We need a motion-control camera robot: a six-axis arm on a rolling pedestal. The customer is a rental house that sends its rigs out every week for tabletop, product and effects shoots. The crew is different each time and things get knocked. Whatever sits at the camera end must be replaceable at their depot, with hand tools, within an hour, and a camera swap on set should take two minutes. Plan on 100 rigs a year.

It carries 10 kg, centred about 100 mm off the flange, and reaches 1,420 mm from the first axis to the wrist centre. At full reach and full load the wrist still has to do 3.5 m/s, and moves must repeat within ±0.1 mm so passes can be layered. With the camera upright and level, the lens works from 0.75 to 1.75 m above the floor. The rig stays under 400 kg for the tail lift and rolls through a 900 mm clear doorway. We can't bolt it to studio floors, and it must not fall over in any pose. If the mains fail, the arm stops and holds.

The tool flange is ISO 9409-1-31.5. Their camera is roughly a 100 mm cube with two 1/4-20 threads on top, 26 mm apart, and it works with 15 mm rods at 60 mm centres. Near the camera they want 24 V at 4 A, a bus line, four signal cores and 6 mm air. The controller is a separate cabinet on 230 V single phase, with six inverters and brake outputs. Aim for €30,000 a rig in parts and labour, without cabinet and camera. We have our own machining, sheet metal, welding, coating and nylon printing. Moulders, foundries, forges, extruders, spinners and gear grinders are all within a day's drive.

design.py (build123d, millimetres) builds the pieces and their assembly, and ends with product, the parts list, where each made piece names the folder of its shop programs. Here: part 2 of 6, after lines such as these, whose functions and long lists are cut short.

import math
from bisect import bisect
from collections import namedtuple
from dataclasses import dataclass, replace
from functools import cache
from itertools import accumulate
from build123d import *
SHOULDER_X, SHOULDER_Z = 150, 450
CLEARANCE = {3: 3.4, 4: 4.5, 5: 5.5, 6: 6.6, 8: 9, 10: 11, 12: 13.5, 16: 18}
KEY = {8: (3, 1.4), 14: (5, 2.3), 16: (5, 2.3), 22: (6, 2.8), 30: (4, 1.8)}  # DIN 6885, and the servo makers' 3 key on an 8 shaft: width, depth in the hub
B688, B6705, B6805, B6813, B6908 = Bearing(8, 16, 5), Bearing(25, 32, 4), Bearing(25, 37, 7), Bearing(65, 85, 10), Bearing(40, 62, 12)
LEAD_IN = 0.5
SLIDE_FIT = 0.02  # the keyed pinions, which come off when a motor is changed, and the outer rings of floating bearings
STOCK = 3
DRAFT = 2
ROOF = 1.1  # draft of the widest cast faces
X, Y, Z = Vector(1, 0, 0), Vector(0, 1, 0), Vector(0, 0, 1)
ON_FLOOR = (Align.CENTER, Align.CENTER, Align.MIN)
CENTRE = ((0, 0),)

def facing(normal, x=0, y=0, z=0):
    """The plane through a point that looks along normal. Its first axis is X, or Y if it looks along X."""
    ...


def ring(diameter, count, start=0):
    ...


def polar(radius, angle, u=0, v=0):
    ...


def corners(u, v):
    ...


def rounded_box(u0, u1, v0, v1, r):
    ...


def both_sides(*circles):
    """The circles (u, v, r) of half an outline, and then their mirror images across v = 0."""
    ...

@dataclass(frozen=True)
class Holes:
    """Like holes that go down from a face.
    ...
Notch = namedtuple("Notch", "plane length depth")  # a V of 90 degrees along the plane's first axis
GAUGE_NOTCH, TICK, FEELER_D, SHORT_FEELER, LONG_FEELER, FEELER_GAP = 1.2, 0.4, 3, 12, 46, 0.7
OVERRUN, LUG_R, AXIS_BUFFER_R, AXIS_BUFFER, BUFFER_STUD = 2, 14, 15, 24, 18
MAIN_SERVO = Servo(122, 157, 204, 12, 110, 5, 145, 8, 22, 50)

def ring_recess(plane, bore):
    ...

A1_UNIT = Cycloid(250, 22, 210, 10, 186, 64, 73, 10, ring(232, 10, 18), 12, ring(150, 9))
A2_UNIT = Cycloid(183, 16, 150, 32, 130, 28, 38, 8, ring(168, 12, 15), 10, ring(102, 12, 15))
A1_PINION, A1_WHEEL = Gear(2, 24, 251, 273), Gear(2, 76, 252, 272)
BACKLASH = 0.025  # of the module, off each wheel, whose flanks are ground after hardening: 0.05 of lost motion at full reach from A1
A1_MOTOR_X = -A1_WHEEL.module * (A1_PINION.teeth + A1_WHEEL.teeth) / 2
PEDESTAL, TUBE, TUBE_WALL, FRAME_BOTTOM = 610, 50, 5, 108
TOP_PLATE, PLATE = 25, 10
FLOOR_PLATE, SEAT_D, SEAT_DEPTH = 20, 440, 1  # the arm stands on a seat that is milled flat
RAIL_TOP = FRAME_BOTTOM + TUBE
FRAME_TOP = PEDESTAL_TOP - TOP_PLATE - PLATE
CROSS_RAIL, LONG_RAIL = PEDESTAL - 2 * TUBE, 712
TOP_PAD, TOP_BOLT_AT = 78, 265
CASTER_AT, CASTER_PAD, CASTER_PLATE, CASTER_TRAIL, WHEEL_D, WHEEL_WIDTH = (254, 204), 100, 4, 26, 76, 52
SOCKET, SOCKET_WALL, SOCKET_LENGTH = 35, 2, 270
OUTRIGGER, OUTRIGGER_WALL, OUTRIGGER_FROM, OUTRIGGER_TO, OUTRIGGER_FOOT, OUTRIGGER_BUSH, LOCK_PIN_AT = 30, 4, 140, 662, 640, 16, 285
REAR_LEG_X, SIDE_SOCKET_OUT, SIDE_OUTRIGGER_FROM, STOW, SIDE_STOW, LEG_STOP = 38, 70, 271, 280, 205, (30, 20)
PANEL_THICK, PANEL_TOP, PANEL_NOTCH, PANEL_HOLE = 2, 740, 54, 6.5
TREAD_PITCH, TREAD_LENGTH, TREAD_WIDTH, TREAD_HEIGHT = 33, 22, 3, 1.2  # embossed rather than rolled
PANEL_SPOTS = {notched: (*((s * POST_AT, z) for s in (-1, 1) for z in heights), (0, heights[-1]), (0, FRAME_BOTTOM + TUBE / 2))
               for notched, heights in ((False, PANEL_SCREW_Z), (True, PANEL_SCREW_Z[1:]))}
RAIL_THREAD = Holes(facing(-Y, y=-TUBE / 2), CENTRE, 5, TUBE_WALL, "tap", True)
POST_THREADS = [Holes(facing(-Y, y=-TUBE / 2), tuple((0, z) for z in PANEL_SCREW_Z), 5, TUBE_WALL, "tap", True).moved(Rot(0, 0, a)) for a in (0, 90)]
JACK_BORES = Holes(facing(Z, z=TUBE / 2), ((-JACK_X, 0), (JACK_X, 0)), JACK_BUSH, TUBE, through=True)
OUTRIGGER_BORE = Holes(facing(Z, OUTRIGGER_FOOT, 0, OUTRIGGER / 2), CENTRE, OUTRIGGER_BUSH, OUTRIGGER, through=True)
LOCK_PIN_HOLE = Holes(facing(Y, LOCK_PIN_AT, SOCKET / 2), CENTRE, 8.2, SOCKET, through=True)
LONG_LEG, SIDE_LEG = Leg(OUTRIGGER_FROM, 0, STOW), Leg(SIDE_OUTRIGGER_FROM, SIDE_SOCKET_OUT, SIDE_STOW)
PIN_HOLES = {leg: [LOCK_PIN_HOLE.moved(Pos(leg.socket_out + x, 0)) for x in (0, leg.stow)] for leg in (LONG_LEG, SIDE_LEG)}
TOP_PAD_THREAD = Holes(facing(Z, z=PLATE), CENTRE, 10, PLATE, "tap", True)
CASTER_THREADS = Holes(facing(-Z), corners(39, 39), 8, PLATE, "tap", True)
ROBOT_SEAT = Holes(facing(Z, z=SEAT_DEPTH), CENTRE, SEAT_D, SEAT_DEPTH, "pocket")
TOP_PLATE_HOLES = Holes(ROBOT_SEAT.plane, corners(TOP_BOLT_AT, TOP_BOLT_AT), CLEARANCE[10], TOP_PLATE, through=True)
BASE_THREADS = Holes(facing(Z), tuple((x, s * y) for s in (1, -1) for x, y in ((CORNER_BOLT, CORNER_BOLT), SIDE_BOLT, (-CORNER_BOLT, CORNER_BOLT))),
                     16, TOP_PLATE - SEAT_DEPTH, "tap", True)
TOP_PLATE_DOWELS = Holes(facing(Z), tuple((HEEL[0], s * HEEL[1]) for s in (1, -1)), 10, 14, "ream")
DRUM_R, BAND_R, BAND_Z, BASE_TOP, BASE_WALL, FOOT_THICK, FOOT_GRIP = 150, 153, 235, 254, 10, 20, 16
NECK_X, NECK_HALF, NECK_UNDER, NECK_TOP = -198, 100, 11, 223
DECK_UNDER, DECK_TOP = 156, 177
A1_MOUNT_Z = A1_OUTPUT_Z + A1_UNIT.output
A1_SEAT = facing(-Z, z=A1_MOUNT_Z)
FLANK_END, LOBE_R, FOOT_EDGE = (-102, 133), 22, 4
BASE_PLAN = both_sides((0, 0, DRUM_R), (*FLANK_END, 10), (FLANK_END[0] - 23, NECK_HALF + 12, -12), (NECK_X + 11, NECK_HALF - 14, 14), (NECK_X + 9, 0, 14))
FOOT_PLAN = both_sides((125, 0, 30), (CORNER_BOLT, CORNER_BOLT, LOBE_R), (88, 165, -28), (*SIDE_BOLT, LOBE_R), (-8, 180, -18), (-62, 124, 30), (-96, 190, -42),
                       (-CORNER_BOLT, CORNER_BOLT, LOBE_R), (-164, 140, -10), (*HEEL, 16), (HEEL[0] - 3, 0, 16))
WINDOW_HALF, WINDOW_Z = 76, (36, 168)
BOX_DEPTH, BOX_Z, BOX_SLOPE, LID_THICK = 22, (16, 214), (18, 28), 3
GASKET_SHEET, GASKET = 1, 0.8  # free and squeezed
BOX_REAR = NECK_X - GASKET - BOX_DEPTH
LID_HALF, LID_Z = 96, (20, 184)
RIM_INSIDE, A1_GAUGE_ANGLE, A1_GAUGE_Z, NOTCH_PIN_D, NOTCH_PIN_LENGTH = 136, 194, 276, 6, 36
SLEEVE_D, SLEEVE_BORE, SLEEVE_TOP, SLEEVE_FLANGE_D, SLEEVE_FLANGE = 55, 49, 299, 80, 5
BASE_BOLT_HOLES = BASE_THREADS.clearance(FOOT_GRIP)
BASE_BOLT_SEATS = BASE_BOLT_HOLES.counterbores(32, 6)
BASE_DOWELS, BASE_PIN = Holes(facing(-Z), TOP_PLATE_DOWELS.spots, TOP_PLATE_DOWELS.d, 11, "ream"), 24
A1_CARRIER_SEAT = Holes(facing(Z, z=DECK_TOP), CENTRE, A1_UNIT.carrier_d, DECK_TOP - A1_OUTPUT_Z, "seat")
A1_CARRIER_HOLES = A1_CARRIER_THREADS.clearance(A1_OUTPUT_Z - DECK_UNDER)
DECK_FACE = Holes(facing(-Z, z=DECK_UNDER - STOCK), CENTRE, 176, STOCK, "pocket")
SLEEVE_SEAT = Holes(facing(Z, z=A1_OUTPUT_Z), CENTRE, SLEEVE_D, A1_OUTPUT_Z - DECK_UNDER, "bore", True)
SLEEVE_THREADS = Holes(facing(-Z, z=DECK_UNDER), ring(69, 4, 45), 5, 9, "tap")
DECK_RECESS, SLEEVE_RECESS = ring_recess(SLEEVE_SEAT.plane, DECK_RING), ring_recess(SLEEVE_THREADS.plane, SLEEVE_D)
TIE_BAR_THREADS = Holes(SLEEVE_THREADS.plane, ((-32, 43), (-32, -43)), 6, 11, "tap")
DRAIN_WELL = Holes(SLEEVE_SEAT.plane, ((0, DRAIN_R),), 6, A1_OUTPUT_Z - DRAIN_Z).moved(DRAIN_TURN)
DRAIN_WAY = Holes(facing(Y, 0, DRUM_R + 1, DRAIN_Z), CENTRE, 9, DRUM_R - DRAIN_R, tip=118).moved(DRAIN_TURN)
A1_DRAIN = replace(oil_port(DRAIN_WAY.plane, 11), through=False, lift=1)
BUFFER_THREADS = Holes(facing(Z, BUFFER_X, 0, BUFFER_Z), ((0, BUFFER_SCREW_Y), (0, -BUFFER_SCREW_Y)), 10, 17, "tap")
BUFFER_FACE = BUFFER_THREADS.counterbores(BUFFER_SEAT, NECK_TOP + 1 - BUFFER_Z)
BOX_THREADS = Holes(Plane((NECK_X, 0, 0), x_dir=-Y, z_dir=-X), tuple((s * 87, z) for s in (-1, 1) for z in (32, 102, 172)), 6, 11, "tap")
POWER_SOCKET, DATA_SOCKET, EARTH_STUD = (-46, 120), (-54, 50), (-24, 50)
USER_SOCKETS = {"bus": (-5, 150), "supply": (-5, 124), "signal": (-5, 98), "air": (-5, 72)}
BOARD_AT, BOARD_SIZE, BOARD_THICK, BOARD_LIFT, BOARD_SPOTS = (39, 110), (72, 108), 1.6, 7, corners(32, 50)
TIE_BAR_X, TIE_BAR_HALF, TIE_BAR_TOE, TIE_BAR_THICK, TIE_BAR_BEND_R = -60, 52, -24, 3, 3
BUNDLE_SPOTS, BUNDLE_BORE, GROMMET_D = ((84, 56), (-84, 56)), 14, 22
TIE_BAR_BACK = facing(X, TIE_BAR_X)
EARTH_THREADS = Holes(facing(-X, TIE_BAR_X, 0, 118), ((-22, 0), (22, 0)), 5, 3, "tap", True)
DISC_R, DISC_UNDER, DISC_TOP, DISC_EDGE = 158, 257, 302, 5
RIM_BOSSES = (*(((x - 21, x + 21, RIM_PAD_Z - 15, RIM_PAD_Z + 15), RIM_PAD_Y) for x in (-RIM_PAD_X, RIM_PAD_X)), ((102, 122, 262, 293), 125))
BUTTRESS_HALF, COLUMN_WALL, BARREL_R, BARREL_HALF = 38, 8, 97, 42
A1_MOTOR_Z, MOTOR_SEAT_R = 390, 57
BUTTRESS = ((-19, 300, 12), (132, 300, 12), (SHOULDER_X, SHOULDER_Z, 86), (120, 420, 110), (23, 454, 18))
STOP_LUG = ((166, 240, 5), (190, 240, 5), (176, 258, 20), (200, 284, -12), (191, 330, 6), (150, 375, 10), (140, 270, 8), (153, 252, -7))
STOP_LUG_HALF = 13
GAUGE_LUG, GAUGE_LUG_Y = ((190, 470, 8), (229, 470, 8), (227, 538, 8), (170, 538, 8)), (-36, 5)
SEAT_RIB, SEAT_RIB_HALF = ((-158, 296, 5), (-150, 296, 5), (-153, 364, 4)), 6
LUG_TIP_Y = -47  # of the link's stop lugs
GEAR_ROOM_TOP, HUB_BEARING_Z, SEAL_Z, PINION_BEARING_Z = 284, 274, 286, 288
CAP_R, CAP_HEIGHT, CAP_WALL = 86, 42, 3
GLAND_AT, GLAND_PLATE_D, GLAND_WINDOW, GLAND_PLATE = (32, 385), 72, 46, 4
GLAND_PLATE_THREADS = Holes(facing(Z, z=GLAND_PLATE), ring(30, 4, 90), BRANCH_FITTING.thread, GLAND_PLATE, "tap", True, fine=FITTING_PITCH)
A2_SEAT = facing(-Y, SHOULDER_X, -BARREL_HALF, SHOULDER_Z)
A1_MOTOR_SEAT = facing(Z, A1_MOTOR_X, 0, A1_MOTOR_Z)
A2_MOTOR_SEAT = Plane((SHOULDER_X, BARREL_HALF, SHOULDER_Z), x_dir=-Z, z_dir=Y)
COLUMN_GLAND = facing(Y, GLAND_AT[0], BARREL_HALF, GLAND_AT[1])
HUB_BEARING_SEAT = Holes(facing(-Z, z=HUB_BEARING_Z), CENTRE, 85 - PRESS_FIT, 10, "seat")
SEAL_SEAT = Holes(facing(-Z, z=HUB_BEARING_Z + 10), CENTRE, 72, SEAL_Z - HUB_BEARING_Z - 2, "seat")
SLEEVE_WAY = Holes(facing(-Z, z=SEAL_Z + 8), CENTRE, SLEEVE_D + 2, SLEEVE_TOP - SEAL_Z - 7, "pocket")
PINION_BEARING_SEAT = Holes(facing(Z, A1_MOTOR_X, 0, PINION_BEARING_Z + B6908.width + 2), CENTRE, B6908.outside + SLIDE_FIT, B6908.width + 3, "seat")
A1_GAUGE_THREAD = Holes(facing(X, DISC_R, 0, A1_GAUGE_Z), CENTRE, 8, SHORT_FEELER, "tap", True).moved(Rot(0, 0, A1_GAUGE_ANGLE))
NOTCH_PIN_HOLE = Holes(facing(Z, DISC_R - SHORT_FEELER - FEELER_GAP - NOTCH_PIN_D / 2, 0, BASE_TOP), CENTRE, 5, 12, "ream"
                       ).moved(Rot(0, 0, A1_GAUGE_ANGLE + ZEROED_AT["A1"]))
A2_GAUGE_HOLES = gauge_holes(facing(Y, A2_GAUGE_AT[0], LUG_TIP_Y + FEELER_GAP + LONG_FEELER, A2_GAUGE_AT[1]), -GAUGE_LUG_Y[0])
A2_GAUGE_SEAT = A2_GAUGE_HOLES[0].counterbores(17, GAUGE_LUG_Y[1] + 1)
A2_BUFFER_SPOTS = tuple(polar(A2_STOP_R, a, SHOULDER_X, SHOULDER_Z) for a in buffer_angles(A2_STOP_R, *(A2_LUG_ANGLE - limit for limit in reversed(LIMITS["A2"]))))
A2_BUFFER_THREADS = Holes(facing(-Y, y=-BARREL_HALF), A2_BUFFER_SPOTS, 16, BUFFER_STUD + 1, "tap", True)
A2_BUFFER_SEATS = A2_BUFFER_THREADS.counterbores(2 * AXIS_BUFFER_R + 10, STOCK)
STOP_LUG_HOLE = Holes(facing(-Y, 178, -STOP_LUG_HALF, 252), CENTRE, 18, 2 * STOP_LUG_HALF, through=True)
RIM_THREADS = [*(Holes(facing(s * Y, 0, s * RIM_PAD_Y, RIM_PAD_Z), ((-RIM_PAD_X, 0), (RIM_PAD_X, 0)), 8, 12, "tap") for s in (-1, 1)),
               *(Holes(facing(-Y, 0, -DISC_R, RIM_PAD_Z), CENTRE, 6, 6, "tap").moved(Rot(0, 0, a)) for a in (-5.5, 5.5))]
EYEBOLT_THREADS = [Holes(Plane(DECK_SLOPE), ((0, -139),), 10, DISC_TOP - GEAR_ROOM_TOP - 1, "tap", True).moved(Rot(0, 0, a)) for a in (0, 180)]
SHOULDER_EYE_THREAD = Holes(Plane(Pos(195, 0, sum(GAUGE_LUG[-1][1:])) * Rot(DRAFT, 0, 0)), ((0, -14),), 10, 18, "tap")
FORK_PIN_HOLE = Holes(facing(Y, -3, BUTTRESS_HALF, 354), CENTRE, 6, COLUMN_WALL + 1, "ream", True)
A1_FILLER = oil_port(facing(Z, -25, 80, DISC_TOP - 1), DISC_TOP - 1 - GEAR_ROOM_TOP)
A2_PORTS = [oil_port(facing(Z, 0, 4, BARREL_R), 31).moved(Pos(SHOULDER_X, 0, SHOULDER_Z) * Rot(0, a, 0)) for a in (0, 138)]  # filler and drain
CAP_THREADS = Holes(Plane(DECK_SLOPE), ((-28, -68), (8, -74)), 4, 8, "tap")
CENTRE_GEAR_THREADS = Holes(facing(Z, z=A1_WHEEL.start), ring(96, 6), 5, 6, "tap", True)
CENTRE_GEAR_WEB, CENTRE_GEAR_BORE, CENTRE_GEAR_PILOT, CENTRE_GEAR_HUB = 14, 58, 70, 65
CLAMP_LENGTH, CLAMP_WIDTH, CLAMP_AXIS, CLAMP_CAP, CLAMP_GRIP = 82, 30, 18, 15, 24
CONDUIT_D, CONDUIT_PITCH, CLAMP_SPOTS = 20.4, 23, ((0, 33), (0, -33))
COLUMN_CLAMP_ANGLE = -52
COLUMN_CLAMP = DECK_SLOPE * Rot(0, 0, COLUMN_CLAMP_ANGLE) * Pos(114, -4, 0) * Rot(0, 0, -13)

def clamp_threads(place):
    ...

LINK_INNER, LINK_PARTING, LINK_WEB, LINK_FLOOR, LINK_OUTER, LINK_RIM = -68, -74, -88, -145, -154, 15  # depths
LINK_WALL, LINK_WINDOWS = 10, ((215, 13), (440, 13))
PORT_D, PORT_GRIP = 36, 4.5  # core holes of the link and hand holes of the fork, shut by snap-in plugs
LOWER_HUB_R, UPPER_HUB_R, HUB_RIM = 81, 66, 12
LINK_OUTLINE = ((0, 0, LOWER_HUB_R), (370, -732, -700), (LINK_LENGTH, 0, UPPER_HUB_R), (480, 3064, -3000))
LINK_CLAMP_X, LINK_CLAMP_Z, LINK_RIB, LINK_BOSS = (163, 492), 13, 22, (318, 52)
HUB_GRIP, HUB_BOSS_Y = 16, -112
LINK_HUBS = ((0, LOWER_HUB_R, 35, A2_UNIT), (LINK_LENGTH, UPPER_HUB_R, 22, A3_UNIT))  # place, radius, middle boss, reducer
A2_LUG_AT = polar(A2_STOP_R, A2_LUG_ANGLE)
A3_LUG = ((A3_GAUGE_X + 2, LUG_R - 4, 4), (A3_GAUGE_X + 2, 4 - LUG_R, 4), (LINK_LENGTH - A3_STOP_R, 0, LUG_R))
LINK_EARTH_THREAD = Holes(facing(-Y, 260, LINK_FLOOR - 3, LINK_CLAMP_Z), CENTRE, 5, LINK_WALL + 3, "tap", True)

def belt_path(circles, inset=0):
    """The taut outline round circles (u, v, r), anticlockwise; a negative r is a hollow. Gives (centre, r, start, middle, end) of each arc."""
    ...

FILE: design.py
def outline(circles, inset=0):
    arcs, edges = belt_path(circles, inset), []
    for arc, following in zip(arcs, arcs[1:] + arcs[:1]):
        edges += [Edge.make_three_point_arc(*arc[2:]), Edge.make_line(arc[4], following[2])]
    return Face(Wire(edges))


def disc(u, v, r):
    return Face(Wire.make_circle(r, Plane((u, v, 0))))


def drafted(face, near, far, draft=DRAFT, edge=0):
    """A side view (x, z) drawn out to y = -near and y = far, with draft from the parting at y = 0."""
    with BuildPart() as lump:
        for amount, way in ((near, -1), (far, 1)):
            if amount:
                side = Plane.XZ * face
                extrude(side if way < 0 else -side, amount, taper=draft)
        if edge:
            ends = lump.edges().group_by(Axis.Y)
            fillet(ends[0] + ends[-1], edge)
    return lump.solid()


def roofed(z0, z1, half, slope=ROOF):
    """All that lies between two levels which close in from the parting at y = 0."""
    fall = half * math.tan(math.radians(slope))
    with BuildPart() as room:
        with BuildSketch(Plane.YZ):
            Polygon((0, z0), (half, z0 + fall), (half, z1 - fall), (0, z1), (-half, z1 - fall), (-half, z0 + fall), align=None)
        extrude(amount=400, both=True)
    return room.solid()


def roofed_plate(plan, under, top, edge):
    """A plate whose top falls away from the parting at y = 0 and has a rounded edge."""
    with BuildPart() as plate:
        extrude(Pos(0, 0, under) * plan, top - under + 10)
        split(bisect_by=Plane(Pos(0, 0, top) * Rot(ROOF, 0, 0)), keep=Keep.BOTTOM)
        fillet(plate.faces().sort_by(Axis.Z)[-1].edges(), edge)
        split(bisect_by=Plane.XZ)
        mirror(about=Plane.XZ)
    return plate.solid()


def turned(*points):
    """A solid of revolution about Z, from the corners (r, z) of its section."""
    return Solid.revolve(Face(Wire.make_polygon([(r, 0, z) for r, z in points])), 360, Axis.Z)


def tube(d, bore, z0, z1):
    return turned((bore / 2, z0), (d / 2, z0), (d / 2, z1), (bore / 2, z1))


def gear_bore(d, z0, z1):
    """A bore with a lead-in at both ends."""
    r = d / 2
    return ((r + LEAD_IN, z0), (r, z0 + LEAD_IN), (r, z1 - LEAD_IN), (r + LEAD_IN, z1))


def drill(*groups):
    """Cuts groups of holes in the piece that is being built."""
    for holes in groups:
        r, top, floor = holes.d / 2, holes.lift, -holes.depth
        bevel = LEAD_IN if holes.kind == "seat" else holes.sink / 2 - r
        mouth = [(r + bevel, 0), (r, -bevel)] if bevel > 0 else [(r, top)]
        if holes.through or holes.kind in ("seat", "bore", "pocket"):
            end = [(0, floor)]
        else:
            core = [(holes.drill_size / 2, floor), (holes.drill_size / 2, -holes.drill_depth)] if holes.kind != "drill" else []
            end = [*core, (0, -holes.drill_depth - holes.point)]
        cutter = turned((0, top), *mouth, (r, floor), *end)
        add([place * cutter for place in holes.places()], mode=Mode.SUBTRACT)


def mill_slot(ends):
    """Cuts a slot as wide and as deep as two holes, from one to the other."""
    extrude(ends.plane * outline([(*spot, ends.d / 2) for spot in ends.spots]), ends.depth, dir=-ends.plane.z_dir, mode=Mode.SUBTRACT)


def engrave(notch):
    lift = 2
    mouth = outline([(end * notch.length / 2, 0, notch.depth + lift) for end in (-1, 1)])
    extrude(-(notch.plane.offset(lift) * mouth), notch.depth + lift - 0.03, taper=45, mode=Mode.SUBTRACT)


def inner_boss(threads, radius):
    """The metal that a core leaves behind a wall, round threads that run through it."""
    return [place * turned((0, 0), (radius + 2, 0), (radius, -threads.depth), (0, -threads.depth)) for place in threads.places()]


def face_off(plane, d):
    """Takes the cast stock off a round face."""
    add(plane * tube(d, 0, 0, 3 * STOCK), mode=Mode.SUBTRACT)


def servo_mount(plane, servo):
    """The pilot bore and the threads that take a motor."""
    return Holes(plane, CENTRE, servo.pilot, servo.spigot + 1, "seat"), Holes(plane, ring(servo.circle, 4, 45), servo.bolt, 2 * servo.bolt, "tap")


def line_bore(seat, servo):
    """The motor's pilot, cut through from the reducer's seat so that the two run true."""
    return Holes(seat, CENTRE, servo.pilot, 2 * BARREL_HALF, "bore", True)


def cycloid_mount(plane, unit):
    """The bore and the threads that take a cycloidal reducer's case."""
    return Holes(plane, CENTRE, unit.spigot_d, unit.spigot + 2, "seat"), Holes(plane, unit.case_spots, unit.case_bolt, 17, "tap")


def gland_threads(plane):
    return Holes(plane, ring(GLAND_PLATE_D - 12, 4, 45), 4, 8, "tap")


def gear_outline(gear):
    """Involute teeth of 20 degrees; a tooth stands on +X."""
    pitch_r, angle = gear.module * gear.teeth / 2, math.radians(20)
    base_r, root_r, tip_r = pitch_r * math.cos(angle), pitch_r - 1.25 * gear.module, pitch_r + gear.module
    start_r = max(base_r, root_r)

    def spot(r, side, middle):
        pressure = math.acos(min(base_r / r, 1))
        half = (math.pi / 2 - BACKLASH) / gear.teeth + math.tan(angle) - angle - math.tan(pressure) + pressure
        return Vector(r * math.cos(middle + side * half), r * math.sin(middle + side * half))

    radii, edges, step = [start_r + (tip_r - start_r) * f for f in (0, 0.4, 1)], [], math.tau / gear.teeth
    for k in range(gear.teeth):
        for side in (-1, 1):
            edges.append(Edge.make_three_point_arc(*(spot(r, side, k * step) for r in radii)))
            if start_r > root_r:
                edges.append(Edge.make_line(spot(root_r, side, k * step), spot(start_r, side, k * step)))
        edges.append(Edge.make_line(spot(tip_r, -1, k * step), spot(tip_r, 1, k * step)))
        edges.append(Edge.make_line(spot(root_r, 1, k * step), spot(root_r, -1, (k + 1) * step)))
    return Face(Wire.combine(edges)[0])


def cut_teeth(gear):
    gaps = disc(0, 0, gear.module * (gear.teeth / 2 + 2)) - gear_outline(gear)
    extrude(Pos(0, 0, gear.start) * gaps, gear.end - gear.start, dir=Z, mode=Mode.SUBTRACT)


def key_bar(shaft, z0, z1, play=0):
    """A parallel key or its keyway, on +X."""
    width, depth = KEY[shaft]
    return Solid.make_box(depth + 2 - 5 * play, width - play, z1 - z0, Plane((shaft / 2 - 2, (play - width) / 2, z0)))


def section(x, y0, y1, z0, z1, n, mid, slope):
    """The outline across X at x, widest at mid. n: 2 an ellipse, 3 full, 6 nearly square, for (above, below). Both halves lean in by slope."""
    y, half, edges = (y0 + y1) / 2, (y1 - y0) / 2, []
    for high, power in zip((z1 - mid, z0 - mid), n):
        lean = min(slope * abs(high), 0.6 * half)
        turns = [k * math.pi / 400 for k in range(401)]
        rise = [abs(math.sin(t)) ** (2 / power) if 0 < k < 400 else 0 for k, t in enumerate(turns)]
        fine = [Vector(x, y + (half - lean * r) * math.copysign(abs(math.cos(t)) ** (2 / power), math.cos(t)), mid + high * r) for t, r in zip(turns, rise)]
        run = [0, *accumulate((b - a).length for a, b in zip(fine, fine[1:]))]
        spots = [(bisect(run, s := run[-1] * k / 12) - 1, s) for k in range(1, 12)]
        points = [fine[0], *(fine[i] + (fine[i + 1] - fine[i]) * ((s - run[i]) / (run[i + 1] - run[i])) for i, s in spots), fine[-1]]
        ways = [Vector(0, -lean, way * high).normalized() * (run[-1] / 12) for way in (1, -1)]
        edges.append(Edge.make_spline(points, ways, parameters=list(range(13)), scale=False))
    return Wire(edges)


def even(rows, count=16):
    """Rows at even steps, on curves that pass through the given ones and never overshoot them."""
    flat = [(*r[:5], *r[5], r[6]) for r in rows]
    steps = [math.hypot(b[0] - a[0], max(abs(v - u) for u, v in zip(a[1:5], b[1:5]))) for a, b in zip(flat, flat[1:])]
    rates = [[(v - u) / h for u, v in zip(a, b)] for a, b, h in zip(flat, flat[1:], steps)]
    slopes = [rates[0], *([2 * p * q / (p + q) if p * q > 0 else 0 for p, q in zip(a, b)] for a, b in zip(rates, rates[1:])), rates[-1]]
    out = []
    for i in range(count):
        s, k = i * sum(steps) / (count - 1), 0
        while k < len(steps) - 1 and s > steps[k]:
            s, k = s - steps[k], k + 1
        t, h = s / steps[k], steps[k]
        r = [(1 + 2 * t) * (1 - t) ** 2 * a + t * (1 - t) ** 2 * h * p + t * t * (3 - 2 * t) * b + t * t * (t - 1) * h * q
             for a, b, p, q in zip(flat[k], flat[k + 1], slopes[k], slopes[k + 1])]
        out.append((*r[:5], (r[5], r[6]), r[7]))
    return out


def lofted(rows, wall=0):
    """A smooth solid along X through rows, parted at y = 0; with wall, the room inside it."""
    rows = [(x, a + wall, b - wall, c + wall, d - wall, n, mid) for x, a, b, c, d, n, mid in rows]
    return Solid.make_loft([Plane.XZ * section(*row, math.tan(math.radians(DRAFT))) for row in even(rows)])


def oval(shape, grow=0, share=1):
    """An oval, larger all round by grow. With a share under 1 it fades into the circle of that radius."""
    half, high, y, z, r = shape
    first, last = 2 * math.degrees(math.atan2(half - y - r, z)), 90 - 2 * math.degrees(math.atan2(high - z - r, y))
    corner = [polar(share * r + grow, a, share * y, share * z) for a in (first, (first + last) / 2, last)]
    upper = [*corner, (0, share * high + grow), *((-u, v) for u, v in reversed(corner)), (-share * half - grow, 0)]
    points = [*upper, *((-u, -v) for u, v in upper), upper[0]]
    return Wire([Edge.make_three_point_arc(*points[k:k + 3]) for k in range(0, 16, 2)])


def slab(normal, start, end):
    """All that lies between two levels along a direction."""
    return Solid.make_box(800, 800, end - start, Plane(facing(normal).location * Pos(-400, -400, start)))


# ================================================================ Pedestal
def square_tube(size, wall, start, end, plane=Plane.YZ):
    with BuildPart() as length:
        with BuildSketch(plane.offset(start)):
            RectangleRounded(size, size, wall)
            Rectangle(size - 2 * wall, size - 2 * wall, mode=Mode.SUBTRACT)
        extrude(amount=end - start)
    return length.part


def make_long_rail():
    with BuildPart() as rail:
        add(square_tube(TUBE, TUBE_WALL, -LONG_RAIL / 2, LONG_RAIL / 2))
        drill(JACK_BORES, RAIL_THREAD)
    return rail.part


def make_cross_rail():
    with BuildPart() as rail:
        add(square_tube(TUBE, TUBE_WALL, -CROSS_RAIL / 2, CROSS_RAIL / 2))
        drill(RAIL_THREAD)
    return rail.part


def make_post():
    with BuildPart() as post:
        add(square_tube(TUBE, TUBE_WALL, RAIL_TOP, FRAME_TOP, Plane.XY))
        drill(*POST_THREADS)
    return post.part


def make_outrigger_socket():
    with BuildPart() as socket:
        add(square_tube(SOCKET, SOCKET_WALL, PEDESTAL / 2 - SOCKET_LENGTH, PEDESTAL / 2))
        drill(LOCK_PIN_HOLE)
    return socket.part


def outrigger_leg(leg):
    with BuildPart() as beam:
        add(square_tube(OUTRIGGER, OUTRIGGER_WALL, leg.start, OUTRIGGER_TO))
        drill(*PIN_HOLES[leg], OUTRIGGER_BORE)
    return beam.part


def make_outrigger():
    return outrigger_leg(LONG_LEG)


def make_side_outrigger():
    return outrigger_leg(SIDE_LEG)


def make_leg_stop():
    """Hangs under the floor plate, and stops a leg where its stow hole meets the pin"""
    with BuildPart() as stop:
        with BuildSketch():
            RectangleRounded(*LEG_STOP, 1)
        extrude(amount=PLATE)
    return stop.part


def bush_profile(bore, collar_d, collar):
    """A threaded bush that passes through a tube and is welded round its collar."""
    r = bore.d / 2 - 0.1
    return ((r - LEAD_IN, -bore.depth), (r, LEAD_IN - bore.depth), (r, 0), (collar_d / 2, 0), (collar_d / 2, collar - 1), (collar_d / 2 - 1, collar))


JACK_BUSH_PROFILE, OUTRIGGER_BUSH_PROFILE = bush_profile(JACK_BORES, 31, 18), bush_profile(OUTRIGGER_BORE, 21, 6)


def bush_holes(profile, thread):
    """The thread lies at the lower end, so that the screw stands free for the least length."""
    bottom, top = profile[0][1], profile[-1][1]
    return (Holes(facing(Z, z=top), CENTRE, thread + 0.5, top - bottom - 2 * thread), Holes(facing(-Z, z=bottom), CENTRE, thread, 2 * thread, "tap", True))


JACK_BUSH_HOLES, OUTRIGGER_BUSH_HOLES = bush_holes(JACK_BUSH_PROFILE, 16), bush_holes(OUTRIGGER_BUSH_PROFILE, 10)


def threaded_bush(profile, holes):
    with BuildPart() as bush:
        add(turned((0, profile[0][1]), *profile, (0, profile[-1][1])))
        drill(*holes)
    return bush.part


def make_jack_bush():
    return threaded_bush(JACK_BUSH_PROFILE, JACK_BUSH_HOLES)


def make_outrigger_bush():
    return threaded_bush(OUTRIGGER_BUSH_PROFILE, OUTRIGGER_BUSH_HOLES)


def square_plate(size, thickness, corner, *holes):
    with BuildPart() as plate:
        with BuildSketch():
            RectangleRounded(size, size, corner)
        extrude(amount=thickness)
        drill(*holes)
    return plate.part


def make_floor_plate():
    return square_plate(CROSS_RAIL, FLOOR_PLATE, 8)  # carries the casters and the outriggers' sockets


def make_top_pad():
    return square_plate(TOP_PAD, PLATE, 5, TOP_PAD_THREAD)


def make_caster_pad():
    return square_plate(CASTER_PAD, PLATE, 5, CASTER_THREADS)


def make_top_plate():
    with BuildPart() as plate:
        with BuildSketch(ROBOT_SEAT.plane):
            RectangleRounded(PEDESTAL, PEDESTAL, 6)
        extrude(amount=-TOP_PLATE)
        drill(ROBOT_SEAT, TOP_PLATE_HOLES, BASE_THREADS, TOP_PLATE_DOWELS)
    return plate.part


def tread_spots(notched):
    """Place and angle of each lozenge; screws and notches keep flat metal round them."""
    step, middle, spots = TREAD_PITCH / 2, (FRAME_BOTTOM + PANEL_TOP) / 2, []
    across, high = int(PEDESTAL / 2 / step) - 1, int((PANEL_TOP - middle) / step) - 1
    for j in range(-high, high + 1):
        for i in range(-across, across + 1):
            u, v = i * step, middle + j * step
            in_notch = notched and abs(u) > PEDESTAL / 2 - PANEL_NOTCH - step and v < FRAME_BOTTOM + PANEL_NOTCH + step
            if (i + j) % 2 == 0 and not in_notch and all(math.dist((u, v), screw) > 18 for screw in PANEL_SPOTS[notched]):
                spots.append((u, v, 45 if i % 2 else 135))
    return spots


def panel_corners(notched):
    half = PEDESTAL / 2
    if not notched:
        half += PANEL_THICK
        return [(-half, FRAME_BOTTOM), (half, FRAME_BOTTOM), (half, PANEL_TOP), (-half, PANEL_TOP)]
    right = [(half - PANEL_NOTCH, FRAME_BOTTOM), (half - PANEL_NOTCH, FRAME_BOTTOM + PANEL_NOTCH), (half - 0.5, FRAME_BOTTOM + PANEL_NOTCH), (half - 0.5, PANEL_TOP)]
    return right + [(-u, v) for u, v in reversed(right)]


def tread_panel(notched):
    """A sheet with lozenges that are raised in front and hollow behind."""
    with BuildPart() as lozenge:
        with BuildSketch():
            SlotOverall(TREAD_LENGTH + 2 * TREAD_HEIGHT, TREAD_WIDTH + 2 * TREAD_HEIGHT)
        extrude(amount=TREAD_HEIGHT, taper=45)
    with BuildPart() as sheet:
        with BuildSketch():
            Polygon(*panel_corners(notched), align=None)
            with Locations(*PANEL_SPOTS[notched]):
                Circle(PANEL_HOLE / 2, mode=Mode.SUBTRACT)
        extrude(amount=PANEL_THICK)
    foot, *crown = lozenge.faces().sort_by(Axis.Z)
    under, *faces, upper = sheet.faces().sort_by(Axis.Z)
    for side, z in ((under, 0), (upper, PANEL_THICK)):
        places = [Pos(u, v, z) * Rot(0, 0, angle) for u, v, angle in tread_spots(notched)]
        faces.append(Face(side.outer_wire(), [*side.inner_wires(), *(foot.outer_wire().moved(place) for place in places)]))
        faces += [face.moved(place) for place in places for face in crown]
    return Solid(Shell(faces))


def make_front_panel():
    return tread_panel(False)


def make_side_panel():
    return tread_panel(True)


# ================================================================ Base
@cache
def base_skin():
    """The base as cast, before it is cored."""
    with BuildPart() as skin:
        add(roofed_plate(outline(FOOT_PLAN), -8, FOOT_THICK + 1, FOOT_EDGE))
        add(Solid.extrude(outline(BASE_PLAN), Z * BASE_TOP) & roofed(NECK_UNDER, NECK_TOP, 200))
        add(turned((0, 200), (DRUM_R, 200), (DRUM_R, BAND_Z - 3), (BAND_R, BAND_Z), (BAND_R, BASE_TOP + 8), (0, BASE_TOP + 8)))
        add(roofed(-5.8, BASE_TOP + 5.5, 200), mode=Mode.INTERSECT)
    return skin.solid()


@cache
def base_core():
    """The cable room under the deck and the reducer's room above it, with prints at the top, bottom and rear"""
    inside = DRUM_R - BASE_WALL
    with BuildPart() as core:
        add(turned((0, -45), (inside - 14, -45), (inside - 14, FOOT_THICK - 6), (inside, FOOT_THICK + 6), (inside, DECK_UNDER - 9), (inside - 6, DECK_UNDER - STOCK),
                   (SLEEVE_D / 2 - STOCK, DECK_UNDER - STOCK), (SLEEVE_D / 2 - STOCK, DECK_TOP), (100, DECK_TOP), (106, DECK_TOP - 7), (inside - 6, DECK_TOP - 7),
                   (inside, DECK_TOP - 1), (inside, BAND_Z - 8), (RIM_INSIDE, BAND_Z + 3), (RIM_INSIDE, BASE_TOP + 45), (0, BASE_TOP + 45)))
        add(roofed(-44, BASE_TOP + 44, 160), mode=Mode.INTERSECT)
        add(Solid.extrude(Pos(0, 0, FOOT_THICK + 8) * outline(((0, 0, inside - 1), *both_sides((FLANK_END[0] + 9, FLANK_END[1] - 9, 9)))), Z * 116))
        add(drafted(outline(rounded_box(NECK_X - 45, -DRUM_R - 4, *WINDOW_Z, 10)), WINDOW_HALF, WINDOW_HALF, ROOF, 8))
        add(drafted(outline(rounded_box(NECK_X + 20, -100, FOOT_THICK + 6, DECK_UNDER - 10, 10)), NECK_HALF - 12, NECK_HALF - 12, ROOF, 8))
        add(drafted(outline(rounded_box(NECK_X + 18, -DRUM_R - 2, 130, NECK_TOP - 16, 8)), NECK_HALF - 14, NECK_HALF - 14, ROOF))
    return core.solid()


def make_base():
    with BuildPart() as base:
        add(base_skin())
        add(base_core(), mode=Mode.SUBTRACT)
        face_off(facing(-Z), 600)
        face_off(facing(Z, z=BASE_TOP), 400)
        face_off(facing(-X, NECK_X), 600)
        drill(DECK_FACE, A1_CARRIER_SEAT, SLEEVE_SEAT, A1_CARRIER_HOLES, SLEEVE_THREADS)
        drill(DECK_RECESS, SLEEVE_RECESS, DRAIN_WELL, DRAIN_WAY, A1_DRAIN, TIE_BAR_THREADS, NOTCH_PIN_HOLE)
        mill_slot(BUFFER_FACE)
        drill(BASE_BOLT_SEATS, BASE_BOLT_HOLES, BASE_DOWELS, BUFFER_THREADS, BOX_THREADS)
    return base.part


BOX_FACE = Plane((NECK_X - GASKET, 0, 0), x_dir=-Y, z_dir=-X)
BOX_HOLES = Holes(BOX_FACE.offset(BOX_DEPTH), BOX_THREADS.spots, CLEARANCE[6], BOX_DEPTH, through=True)
BOND_THREAD = Holes(BOX_HOLES.plane, ((0, 176),), 5, 10, "tap")  # earths the box across its gasket
BOX_OUTLINE = rounded_box(-NECK_HALF, NECK_HALF, *BOX_Z, 10)
LID_OUTLINE = rounded_box(-LID_HALF, LID_HALF, *LID_Z, 8)
BOX_WINDOW = rounded_box(-WINDOW_HALF - 1, WINDOW_HALF + 1, *WINDOW_Z, 6)


@cache
def box_skin():
    """The connector box as cast: a frame with a sloping roof."""
    with BuildPart() as skin:
        extrude(BOX_FACE.offset(-2) * outline(BOX_OUTLINE), BOX_DEPTH + 4, taper=DRAFT)
        with BuildSketch(Plane.XZ):
            Polygon((BOX_REAR - 3, BOX_Z[1] - BOX_SLOPE[1] - 4), (BOX_REAR + BOX_SLOPE[0] + 1, BOX_Z[1] + 2), (BOX_REAR - 3, BOX_Z[1] + 2), align=None)
        extrude(amount=NECK_HALF + 1, both=True, mode=Mode.SUBTRACT)
        extrude(-(BOX_FACE.offset(BOX_DEPTH + 2) * outline(BOX_WINDOW, -1.3)), BOX_DEPTH + 4, taper=DRAFT, mode=Mode.SUBTRACT)
    return skin.solid()


def make_connector_box():
    with BuildPart() as box:
        add(box_skin())
        face_off(facing(X, NECK_X - GASKET), 600)
        face_off(facing(-X, BOX_REAR), 600)
        drill(BOX_HOLES, BOND_THREAD)
    return box.part


def make_box_gasket():
    with BuildPart() as gasket:
        with BuildSketch():
            add(outline(LID_OUTLINE))
            add(outline(BOX_WINDOW, -1), mode=Mode.SUBTRACT)
            for threads in (BOX_THREADS, BOND_THREAD):
                with Locations(*threads.spots):
                    Circle(CLEARANCE[threads.d] / 2, mode=Mode.SUBTRACT)
        extrude(amount=GASKET_SHEET)
    return gasket.part


POWER_SOCKET_THREADS = Holes(facing(Z), corners(16, 34), 4, 6, "tap", True)
POWER_SOCKET_HOLES = POWER_SOCKET_THREADS.clearance(LID_THICK).moved(Pos(POWER_SOCKET))
STANDOFF_HOLES = Holes(facing(Z, *BOARD_AT, LID_THICK), BOARD_SPOTS, 4.2, LID_THICK, through=True)
LID_THREADS = [Holes(facing(-Z), tuple((u, -v) for u, v in spots), d, LID_THICK, "tap", True, fine=fine)
               for spots, d, fine in (([DATA_SOCKET], 20, 1), (USER_SOCKETS.values(), 12, 1), ([EARTH_STUD], 5, 0))]


def connector_plate_view():
    with BuildSketch() as view:
        add(outline(LID_OUTLINE))
        with Locations(POWER_SOCKET):
            RectangleRounded(36, 56, 3, mode=Mode.SUBTRACT)
            with Locations(*POWER_SOCKET_HOLES.spots):
                Circle(POWER_SOCKET_HOLES.d / 2, mode=Mode.SUBTRACT)
        for spots, d in ((BOX_THREADS.spots, CLEARANCE[6]), (BOND_THREAD.spots, CLEARANCE[5])):
            with Locations(*spots):
                Circle(d / 2, mode=Mode.SUBTRACT)
    return view.face()


def make_connector_plate():
    with BuildPart() as plate:
        extrude(connector_plate_view(), LID_THICK)
        drill(STANDOFF_HOLES, *LID_THREADS)
    return plate.part

TIE_BAR_KNEE = (TIE_BAR_X + TIE_BAR_THICK + TIE_BAR_BEND_R, DECK_UNDER - TIE_BAR_THICK - TIE_BAR_BEND_R)  # x and z of the bend's centre


def tie_bar_leg():
    """The leg that hangs down, as (y, z): an arch with a slotted eye for each bundle."""
    (y, z), top, eye = BUNDLE_SPOTS[0], TIE_BAR_KNEE[1], GROMMET_D / 2 + 7
    with BuildSketch() as leg:
        Polygon(*mirrored([(30, 104), (y - eye, z), (y - eye, z - eye), (y + eye, z - eye), (y + eye, z + eye), (TIE_BAR_HALF, top - 20), (TIE_BAR_HALF, top)]), align=None)
        fillet(leg.vertices().filter_by(lambda v: v.Y < top - 1), 5)
        with Locations(*BUNDLE_SPOTS):
            Circle(GROMMET_D / 2, mode=Mode.SUBTRACT)
            Rectangle(BUNDLE_BORE + 3, eye, align=(Align.CENTER, Align.MAX), mode=Mode.SUBTRACT)
    return leg.face()


def tie_bar_flange():
    """The flange under the deck, as (x, y); it clears the cable sleeve."""
    with BuildSketch() as flange:
        with Locations((TIE_BAR_KNEE[0], 0)):
            Rectangle(TIE_BAR_TOE - TIE_BAR_KNEE[0], 2 * TIE_BAR_HALF, align=(Align.MIN, Align.CENTER))
        Circle(SLEEVE_FLANGE_D / 2 + 0.5, mode=Mode.SUBTRACT)
        with Locations(*TIE_BAR_THREADS.spots):
            Circle(CLEARANCE[TIE_BAR_THREADS.d] / 2, mode=Mode.SUBTRACT)
    return flange.face()


def make_tie_bar():
    with BuildPart() as bar:
        extrude(TIE_BAR_BACK * tie_bar_leg(), TIE_BAR_THICK, dir=X)
        with BuildSketch(Plane.XZ):
            with BuildLine():
                CenterArc(TIE_BAR_KNEE, TIE_BAR_BEND_R + TIE_BAR_THICK / 2, 90, 90)
            trace(line_width=TIE_BAR_THICK)
        extrude(amount=TIE_BAR_HALF, both=True)
        extrude(Pos(0, 0, DECK_UNDER) * tie_bar_flange(), TIE_BAR_THICK, dir=-Z)
        drill(EARTH_THREADS)
    return bar.part


def make_resolver_board():
    with BuildPart() as board:
        with BuildSketch():
            Rectangle(*BOARD_SIZE)
            with Locations(*BOARD_SPOTS):
                Circle(1.6, mode=Mode.SUBTRACT)
        extrude(amount=BOARD_THICK)
    return board.part


SLEEVE_BOTTOM = DECK_UNDER - SLEEVE_FLANGE
A1_SLEEVE_OUTSIDE = ((SLEEVE_FLANGE_D / 2 - 0.5, SLEEVE_BOTTOM), (SLEEVE_FLANGE_D / 2 - 0.5, DECK_UNDER), (SLEEVE_D / 2 - 0.02, DECK_UNDER),
                     (SLEEVE_D / 2 - 0.02, SLEEVE_TOP - 2), (SLEEVE_D / 2 - 0.8, SLEEVE_TOP))
A1_SLEEVE_INSIDE = ((SLEEVE_BORE / 2 + 3, SLEEVE_BOTTOM), (SLEEVE_BORE / 2, SLEEVE_BOTTOM + 3), (SLEEVE_BORE / 2, SLEEVE_TOP - 3), (SLEEVE_BORE / 2 + 1.2, SLEEVE_TOP))
SLEEVE_HOLES = SLEEVE_THREADS.clearance(SLEEVE_FLANGE)


def make_a1_sleeve():
    with BuildPart() as sleeve:
        add(turned(*A1_SLEEVE_OUTSIDE, *reversed(A1_SLEEVE_INSIDE)))
        drill(SLEEVE_HOLES)
    return sleeve.part


NOTCH_PIN_R, NOTCH_PIN_STEM = NOTCH_PIN_HOLE.d / 2 + 0.015, NOTCH_PIN_HOLE.depth - 1
NOTCH_PIN = ((NOTCH_PIN_R - 0.3, 0), (NOTCH_PIN_R, 1), (NOTCH_PIN_R, NOTCH_PIN_STEM), (NOTCH_PIN_D / 2, NOTCH_PIN_STEM), (NOTCH_PIN_D / 2, NOTCH_PIN_LENGTH))
A1_NOTCH = Notch(Plane((NOTCH_PIN_D / 2, 0, NOTCH_PIN_LENGTH), x_dir=Z, z_dir=X), 16, GAUGE_NOTCH)


def make_notch_pin():
    """Stands in the base's rim, under the column's skirt, and carries the notch of A1"""
    with BuildPart() as peg:
        add(turned((0, 0), *NOTCH_PIN, (0, NOTCH_PIN_LENGTH)))
        engrave(A1_NOTCH)
    return peg.part


# ================================================================ Column
def rim_boss(view, reach, side):
    with BuildPart() as boss:
        extrude(Plane.XZ.offset(reach - 30) * outline(rounded_box(*view, 5), -1), 30, taper=DRAFT)
        fillet(boss.edges().group_by(Axis.Y)[0], 2)
    return boss.solid() if side < 0 else boss.solid().mirror(Plane.XZ)


@cache
def column_skin():
    """The rotating column as cast, before it is cored."""
    half = MAIN_SERVO.frame / 2
    with BuildPart() as skin:
        add(roofed_plate(disc(0, 0, DISC_R), DISC_UNDER - 2, DISC_TOP, DISC_EDGE))
        add(roofed(DISC_UNDER, A1_MOTOR_Z, DISC_R + 2), mode=Mode.INTERSECT)
        add([rim_boss(*boss, side) for boss in RIM_BOSSES for side in (-1, 1)])
        add(tube(266, 0, A1_MOUNT_Z - STOCK - 1, DISC_UNDER + 10))  # skirt that carries the reducer
        add(Pos(A1_MOTOR_X, 0) * turned((0, 290), (MOTOR_SEAT_R, 290), (MOTOR_SEAT_R, A1_MOTOR_Z - 8), (0, A1_MOTOR_Z - 8)))
        add(Solid.extrude(Pos(A1_MOTOR_X, 0, A1_MOTOR_Z - 20) * outline(((half - 9, 0, 11), (half - 11, half - 11, 11), (11 - half, half - 11, 11), (9 - half, 0, 11),
                                                                         (11 - half, 11 - half, 11), (half - 11, 11 - half, 11))), Z * 30)
            & roofed(A1_MOTOR_Z - 16, A1_MOTOR_Z + 4, half + 2))
        add(drafted(outline(BUTTRESS), BUTTRESS_HALF, BUTTRESS_HALF, edge=9))
        add(drafted(disc(SHOULDER_X, SHOULDER_Z, BARREL_R), BARREL_HALF + STOCK, BARREL_HALF + STOCK, edge=5))
        add(drafted(outline(STOP_LUG), STOP_LUG_HALF, STOP_LUG_HALF, edge=2))
        add(drafted(outline(GAUGE_LUG), -GAUGE_LUG_Y[0], GAUGE_LUG_Y[1], edge=3))
        add(drafted(outline(SEAT_RIB), SEAT_RIB_HALF, SEAT_RIB_HALF, edge=2))
        add([drafted(disc(*spot, AXIS_BUFFER_R + 4), BARREL_HALF + STOCK - 1, 0) for spot in A2_BUFFER_SPOTS])
        add(drafted(disc(*GLAND_AT, GLAND_PLATE_D / 2 + 2), 0, BARREL_HALF + STOCK))
    return skin.solid()


@cache
def column_cores():
    """The gear room with the motor seat and the cable room in the buttress; the shoulder's bore"""
    under, spigot, inner = A1_MOUNT_Z - STOCK, A1_UNIT.spigot_d / 2 - STOCK, BUTTRESS_HALF - COLUMN_WALL
    ledge = PINION_BEARING_SEAT.plane.origin.Z
    with BuildPart() as rooms:
        extrude(Plane.XZ * outline(BUTTRESS, COLUMN_WALL + 1), inner, both=True)
        add([A2_SEAT * tube(2 * BARREL_R - 8, 0, -100, 10), *inner_boss(A2_BUFFER_THREADS, AXIS_BUFFER_R + 3)], mode=Mode.SUBTRACT)
        add(drafted(outline(rounded_box(-6, 66, DISC_TOP - 12, DISC_TOP + CAP_HEIGHT - 4, 9)), 64, 0))
        add(roofed(DISC_UNDER, DISC_TOP, DISC_R + 2), mode=Mode.SUBTRACT)
        add(drafted(disc(*GLAND_AT, GLAND_WINDOW / 2 + 1), 0, 75))
        add(turned((0, 195), (147, 195), (147, GEAR_ROOM_TOP - 4), (143, GEAR_ROOM_TOP), (135, GEAR_ROOM_TOP), (131, GEAR_ROOM_TOP - 4), (131, under), (spigot, under),
                   (spigot, GEAR_ROOM_TOP - 5), (spigot - 5, GEAR_ROOM_TOP), (58, GEAR_ROOM_TOP), (52, HUB_BEARING_Z), (32, HUB_BEARING_Z), (32, SEAL_Z + 5),
                   (SLEEVE_BORE / 2, SEAL_Z + 5), (SLEEVE_BORE / 2, DISC_TOP + 8), (0, DISC_TOP + 8)) & roofed(196, 400, 160))
        add(Pos(A1_MOTOR_X, 0) * tube(76, 0, under, GEAR_ROOM_TOP + 1) - tube(2 * spigot, 0, 200, 300), mode=Mode.SUBTRACT)
        add(Pos(A1_MOTOR_X, 0) * turned((0, A1_PINION.start - 4), (28.5, A1_PINION.start - 4), (28.5, ledge), (36, ledge), (MOTOR_SEAT_R - 9, ledge + 6),
                                        (MOTOR_SEAT_R - 9, 430), (0, 430)) & roofed(200, 428, 60))
    bore, pilot = A2_UNIT.spigot_d / 2 - STOCK, MAIN_SERVO.pilot / 2 - STOCK
    shoulder = A2_SEAT * turned((0, 35), (bore - 2, 35), (bore, 0), (bore, -30), (bore - 4, -34), (bore - 6, -58), (pilot, -64), (pilot, -84), (pilot - 2, -120), (0, -120))
    return rooms.solid(), shoulder


A1_PILOT = replace(servo_mount(A1_MOTOR_SEAT, MAIN_SERVO)[0], kind="bore")
A1_MOTOR_THREADS = replace(servo_mount(A1_MOTOR_SEAT, MAIN_SERVO)[1], through=True)
A1_MOTOR_RECESS, A2_MOTOR_RECESS = (ring_recess(seat, MAIN_SERVO.pilot) for seat in (A1_MOTOR_SEAT, A2_MOTOR_SEAT))


def make_column():
    with BuildPart() as column:
        add(column_skin())
        add(column_cores(), mode=Mode.SUBTRACT)
        face_off(A1_SEAT, 420)
        extrude(A1_MOTOR_SEAT * outline(rounded_box(-64, 64, -64, 64, 10)), 2 * STOCK, mode=Mode.SUBTRACT)
        face_off(A2_SEAT, 2 * BARREL_R)
        face_off(A2_MOTOR_SEAT, 2 * BARREL_R)
        face_off(COLUMN_GLAND, GLAND_PLATE_D + 6)
        drill(*cycloid_mount(A1_SEAT, A1_UNIT), HUB_BEARING_SEAT, SEAL_SEAT, SLEEVE_WAY)
        drill(A1_PILOT, PINION_BEARING_SEAT, A1_MOTOR_RECESS, A1_MOTOR_THREADS, A1_FILLER)
        drill(*cycloid_mount(A2_SEAT, A2_UNIT), line_bore(A2_SEAT, MAIN_SERVO), A2_MOTOR_RECESS, servo_mount(A2_MOTOR_SEAT, MAIN_SERVO)[1])
        drill(*A2_PORTS, gland_threads(COLUMN_GLAND), A2_BUFFER_SEATS, A2_BUFFER_THREADS, A1_GAUGE_THREAD, A2_GAUGE_SEAT, *A2_GAUGE_HOLES)
        drill(STOP_LUG_HOLE, FORK_PIN_HOLE, *RIM_THREADS, *EYEBOLT_THREADS, SHOULDER_EYE_THREAD, CAP_THREADS, clamp_threads(COLUMN_CLAMP))
    return column.part


# An end screw clamps each pinion against the shoulder of its motor's shaft. The A1 pinion runs in a floating bearing just above its teeth
PINION_TOP, PINION_STEP = A1_MOTOR_Z - MAIN_SERVO.spigot - 1, A1_MOTOR_Z - MAIN_SERVO.reach - 1
PINION_JOURNAL_R, PINION_JOURNAL_TOP = B6908.bore / 2 + 0.005, PINION_BEARING_Z + B6908.width + 1
A1_PINION_OUTSIDE = ((26, A1_PINION.start), (26, A1_PINION.end), (21.4, A1_PINION.end), (21.4, PINION_BEARING_Z), (PINION_JOURNAL_R, PINION_BEARING_Z),
                     (PINION_JOURNAL_R, PINION_JOURNAL_TOP), (19.5, PINION_JOURNAL_TOP + 2), (19.5, PINION_TOP - 1), (18.5, PINION_TOP))
A1_PINION_INSIDE = ((15, A1_PINION.start), (15, PINION_STEP), *gear_bore(MAIN_SERVO.shaft + SLIDE_FIT, PINION_STEP, PINION_TOP))
A1_END_WASHER, A4_END_WASHER = (28, 8.4, 3), (20, 5.3, 1.5)


def make_a1_pinion():
    with BuildPart() as pinion:
        add(turned(*A1_PINION_OUTSIDE, *reversed(A1_PINION_INSIDE)))
        cut_teeth(A1_PINION)
        add(key_bar(MAIN_SERVO.shaft, PINION_STEP, PINION_TOP), mode=Mode.SUBTRACT)
    return pinion.part


CENTRE_GEAR_OUTSIDE = ((78, A1_WHEEL.start), (78, A1_WHEEL.end), (35, A1_WHEEL.end), (35, HUB_BEARING_Z), (CENTRE_GEAR_HUB / 2 + 0.005, HUB_BEARING_Z),
                       (CENTRE_GEAR_HUB / 2 + 0.005, HUB_BEARING_Z + 8.5), (CENTRE_GEAR_HUB / 2 - 0.5, HUB_BEARING_Z + 9.5))
CENTRE_GEAR_INSIDE = ((CENTRE_GEAR_PILOT / 2 + LEAD_IN, A1_WHEEL.start), (CENTRE_GEAR_PILOT / 2, A1_WHEEL.start + LEAD_IN), (CENTRE_GEAR_PILOT / 2, A1_WHEEL.start + 4),
                      (CENTRE_GEAR_BORE / 2, A1_WHEEL.start + 4), (CENTRE_GEAR_BORE / 2, HUB_BEARING_Z + 9.5))
CENTRE_GEAR_HOLES = CENTRE_GEAR_THREADS.clearance(CENTRE_GEAR_WEB)
CENTRE_GEAR_COUNTERBORES = CENTRE_GEAR_HOLES.counterbores(10, A1_WHEEL.end - A1_WHEEL.start - CENTRE_GEAR_WEB)


def make_a1_centre_gear():
    with BuildPart() as gear:
        add(turned(*CENTRE_GEAR_OUTSIDE, *reversed(CENTRE_GEAR_INSIDE)))
        drill(CENTRE_GEAR_COUNTERBORES, CENTRE_GEAR_HOLES)
        cut_teeth(A1_WHEEL)
    return gear.part


WINDOW_PLATE_HOLES = gland_threads(Plane.XY).clearance(GLAND_PLATE)


def window_plate(*threads):
    with BuildPart() as plate:
        Cylinder(GLAND_PLATE_D / 2, GLAND_PLATE, align=ON_FLOOR)
        drill(WINDOW_PLATE_HOLES, *threads)
    return plate.part


def make_gland_plate():
    return window_plate(GLAND_PLATE_THREADS)


def make_arm_lid():
    """Shuts the hand hole through which the harness is tied in the arm housing"""
    return window_plate()


CAP_HOLES = replace(CAP_THREADS, plane=Plane.XY).clearance(6)


def make_cable_cap():
    """The hood over the two bundles between the column's window and the first clamp."""
    with BuildPart() as cap:
        Cylinder(CAP_R, CAP_HEIGHT, align=ON_FLOOR)
        fillet(cap.edges().sort_by(Axis.Z)[-1], 7)
        offset(amount=-CAP_WALL, openings=cap.faces().sort_by(Axis.Z)[0])
        with Locations(*CAP_THREADS.spots):
            Cylinder(7, CAP_HEIGHT - 1, align=ON_FLOOR)
        split(bisect_by=Plane((0, -BUTTRESS_HALF - 1, 0), z_dir=-Y))
        add(Pos(A1_MOTOR_X, 0) * tube(2 * MOTOR_SEAT_R + 5, 0, -1, CAP_HEIGHT + 1), mode=Mode.SUBTRACT)
        extrude(Rot(0, 0, COLUMN_CLAMP_ANGLE) * (Plane.YZ.offset(50) * outline(rounded_box(-24, 30, -10, 32, 8))), CAP_R, mode=Mode.SUBTRACT)
        drill(CAP_HOLES, CAP_HOLES.counterbores(9, CAP_HEIGHT))
    return cap.part


def clamp_half(z0, z1, edge):
    with BuildPart() as half:
        with BuildSketch(Plane.XY.offset(z0)):
            RectangleRounded(CLAMP_WIDTH, CLAMP_LENGTH, 3)
        extrude(amount=z1 - z0)
        if edge:
            extrude(Plane.YZ * outline(rounded_box(-CLAMP_LENGTH / 2 - 1, CLAMP_LENGTH / 2 + 1, 0, z1, edge)), CLAMP_WIDTH, both=True, mode=Mode.INTERSECT)
        with BuildSketch(Plane.YZ):
            with Locations((-CONDUIT_PITCH / 2, CLAMP_AXIS), (CONDUIT_PITCH / 2, CLAMP_AXIS)):
                Circle(CONDUIT_D / 2)
        extrude(amount=CLAMP_WIDTH, both=True, mode=Mode.SUBTRACT)
        holes = clamp_threads(Location()).clearance(CLAMP_GRIP)
        drill(holes, holes.counterbores(10, CLAMP_CAP))
    return half.part


def make_clamp_saddle():
    return clamp_half(0, CLAMP_AXIS, 0)


def make_clamp_cap():
    return clamp_half(CLAMP_AXIS, CLAMP_AXIS + CLAMP_CAP, 11)


# ================================================================ Link arm
def link_plane(y):
    return facing(-Y, y=y)


@cache
def link_skin():
    """The link as cast, before it is cored: a cup at each end, and between them a shallow channel that two clamp ribs cross."""
    with BuildSketch(link_plane(LINK_OUTER)) as channel:
        add(outline(LINK_OUTLINE, LINK_RIM))
        for x, radius, _, _ in LINK_HUBS:
            add(disc(x, 0, radius - 2), mode=Mode.SUBTRACT)
        with Locations(*((x, 0) for x in LINK_CLAMP_X)):
            Rectangle(LINK_RIB, 200, mode=Mode.SUBTRACT)
        add(disc(*LINK_BOSS, 11), mode=Mode.SUBTRACT)
        fillet(sharp_corners(channel.sketch_local), 7)
    with BuildPart() as skin:
        extrude(link_plane(LINK_PARTING) * outline(LINK_OUTLINE), LINK_PARTING - LINK_OUTER, taper=DRAFT)
        fillet(skin.edges().group_by(Axis.Y)[0], 5)
        for pocket in channel.sketch.faces():
            extrude(-pocket, LINK_FLOOR - LINK_OUTER, taper=4, mode=Mode.SUBTRACT)
        extrude(LINK_EARTH_THREAD.plane.offset(-3) * disc(0, 0, 7.5), 5, taper=4)
        for lug, tip in ((disc(*A2_LUG_AT, LUG_R + 0.5), LUG_TIP_Y + STOCK), (outline(A3_LUG, -0.5), LUG_TIP_Y)):
            extrude(-(link_plane(LINK_PARTING) * lug), tip - LINK_PARTING, taper=DRAFT)
        for x, radius, boss, unit in LINK_HUBS:
            cup, floor, top = radius - HUB_RIM, -LINK_WEB, -HUB_BOSS_Y
            add(facing(-Y, x) * turned((0, top), (boss - 4, top), (boss - 1, top - 3), (boss, floor + 3), (boss + 3, floor), (cup - 6, floor), (cup - 2, floor + 4),
                                       (cup, -LINK_OUTER - 2), (cup + 2, -LINK_OUTER), (0, -LINK_OUTER)), mode=Mode.SUBTRACT)
            extrude(facing(Y, x, LINK_PARTING) * disc(0, 0, unit.carrier_d / 2 + 10), LINK_INNER + STOCK - LINK_PARTING, taper=10)
    return skin.solid()


@cache
def link_core():
    """The room that makes a closed box of the link from cup to cup, with two prints through the inner wall"""
    with BuildPart() as core:
        with BuildSketch(link_plane(LINK_PARTING - LINK_WALL)) as room:
            add(outline(LINK_OUTLINE, LINK_WALL + 2))
            for x, radius, _, _ in LINK_HUBS:
                add(disc(x, 0, radius - 1), mode=Mode.SUBTRACT)
            fillet(sharp_corners(room.sketch_local), 10)
        extrude(amount=LINK_PARTING - LINK_FLOOR - 2 * LINK_WALL, taper=DRAFT)
        levels = core.edges().group_by(Axis.Y)
        fillet(levels[0] + levels[-1], 4)
        for x, z in LINK_WINDOWS:
            extrude(facing(Y, x, LINK_PARTING - LINK_WALL, z) * disc(0, 0, PORT_D / 2 - 1.5), LINK_WALL + 36, taper=DRAFT)
    return core.solid()


def sharp_corners(sketch):
    """The vertices of a sketch at which its edges meet at an angle."""
    found = []
    for vertex in sketch.vertices():
        a, b = [edge.tangent_at(Vector(vertex)) for edge in sketch.edges() if any((Vector(v) - Vector(vertex)).length < 1e-4 for v in edge.vertices())]
        if a.cross(b).length > 0.05:
            found.append(vertex)
    return found
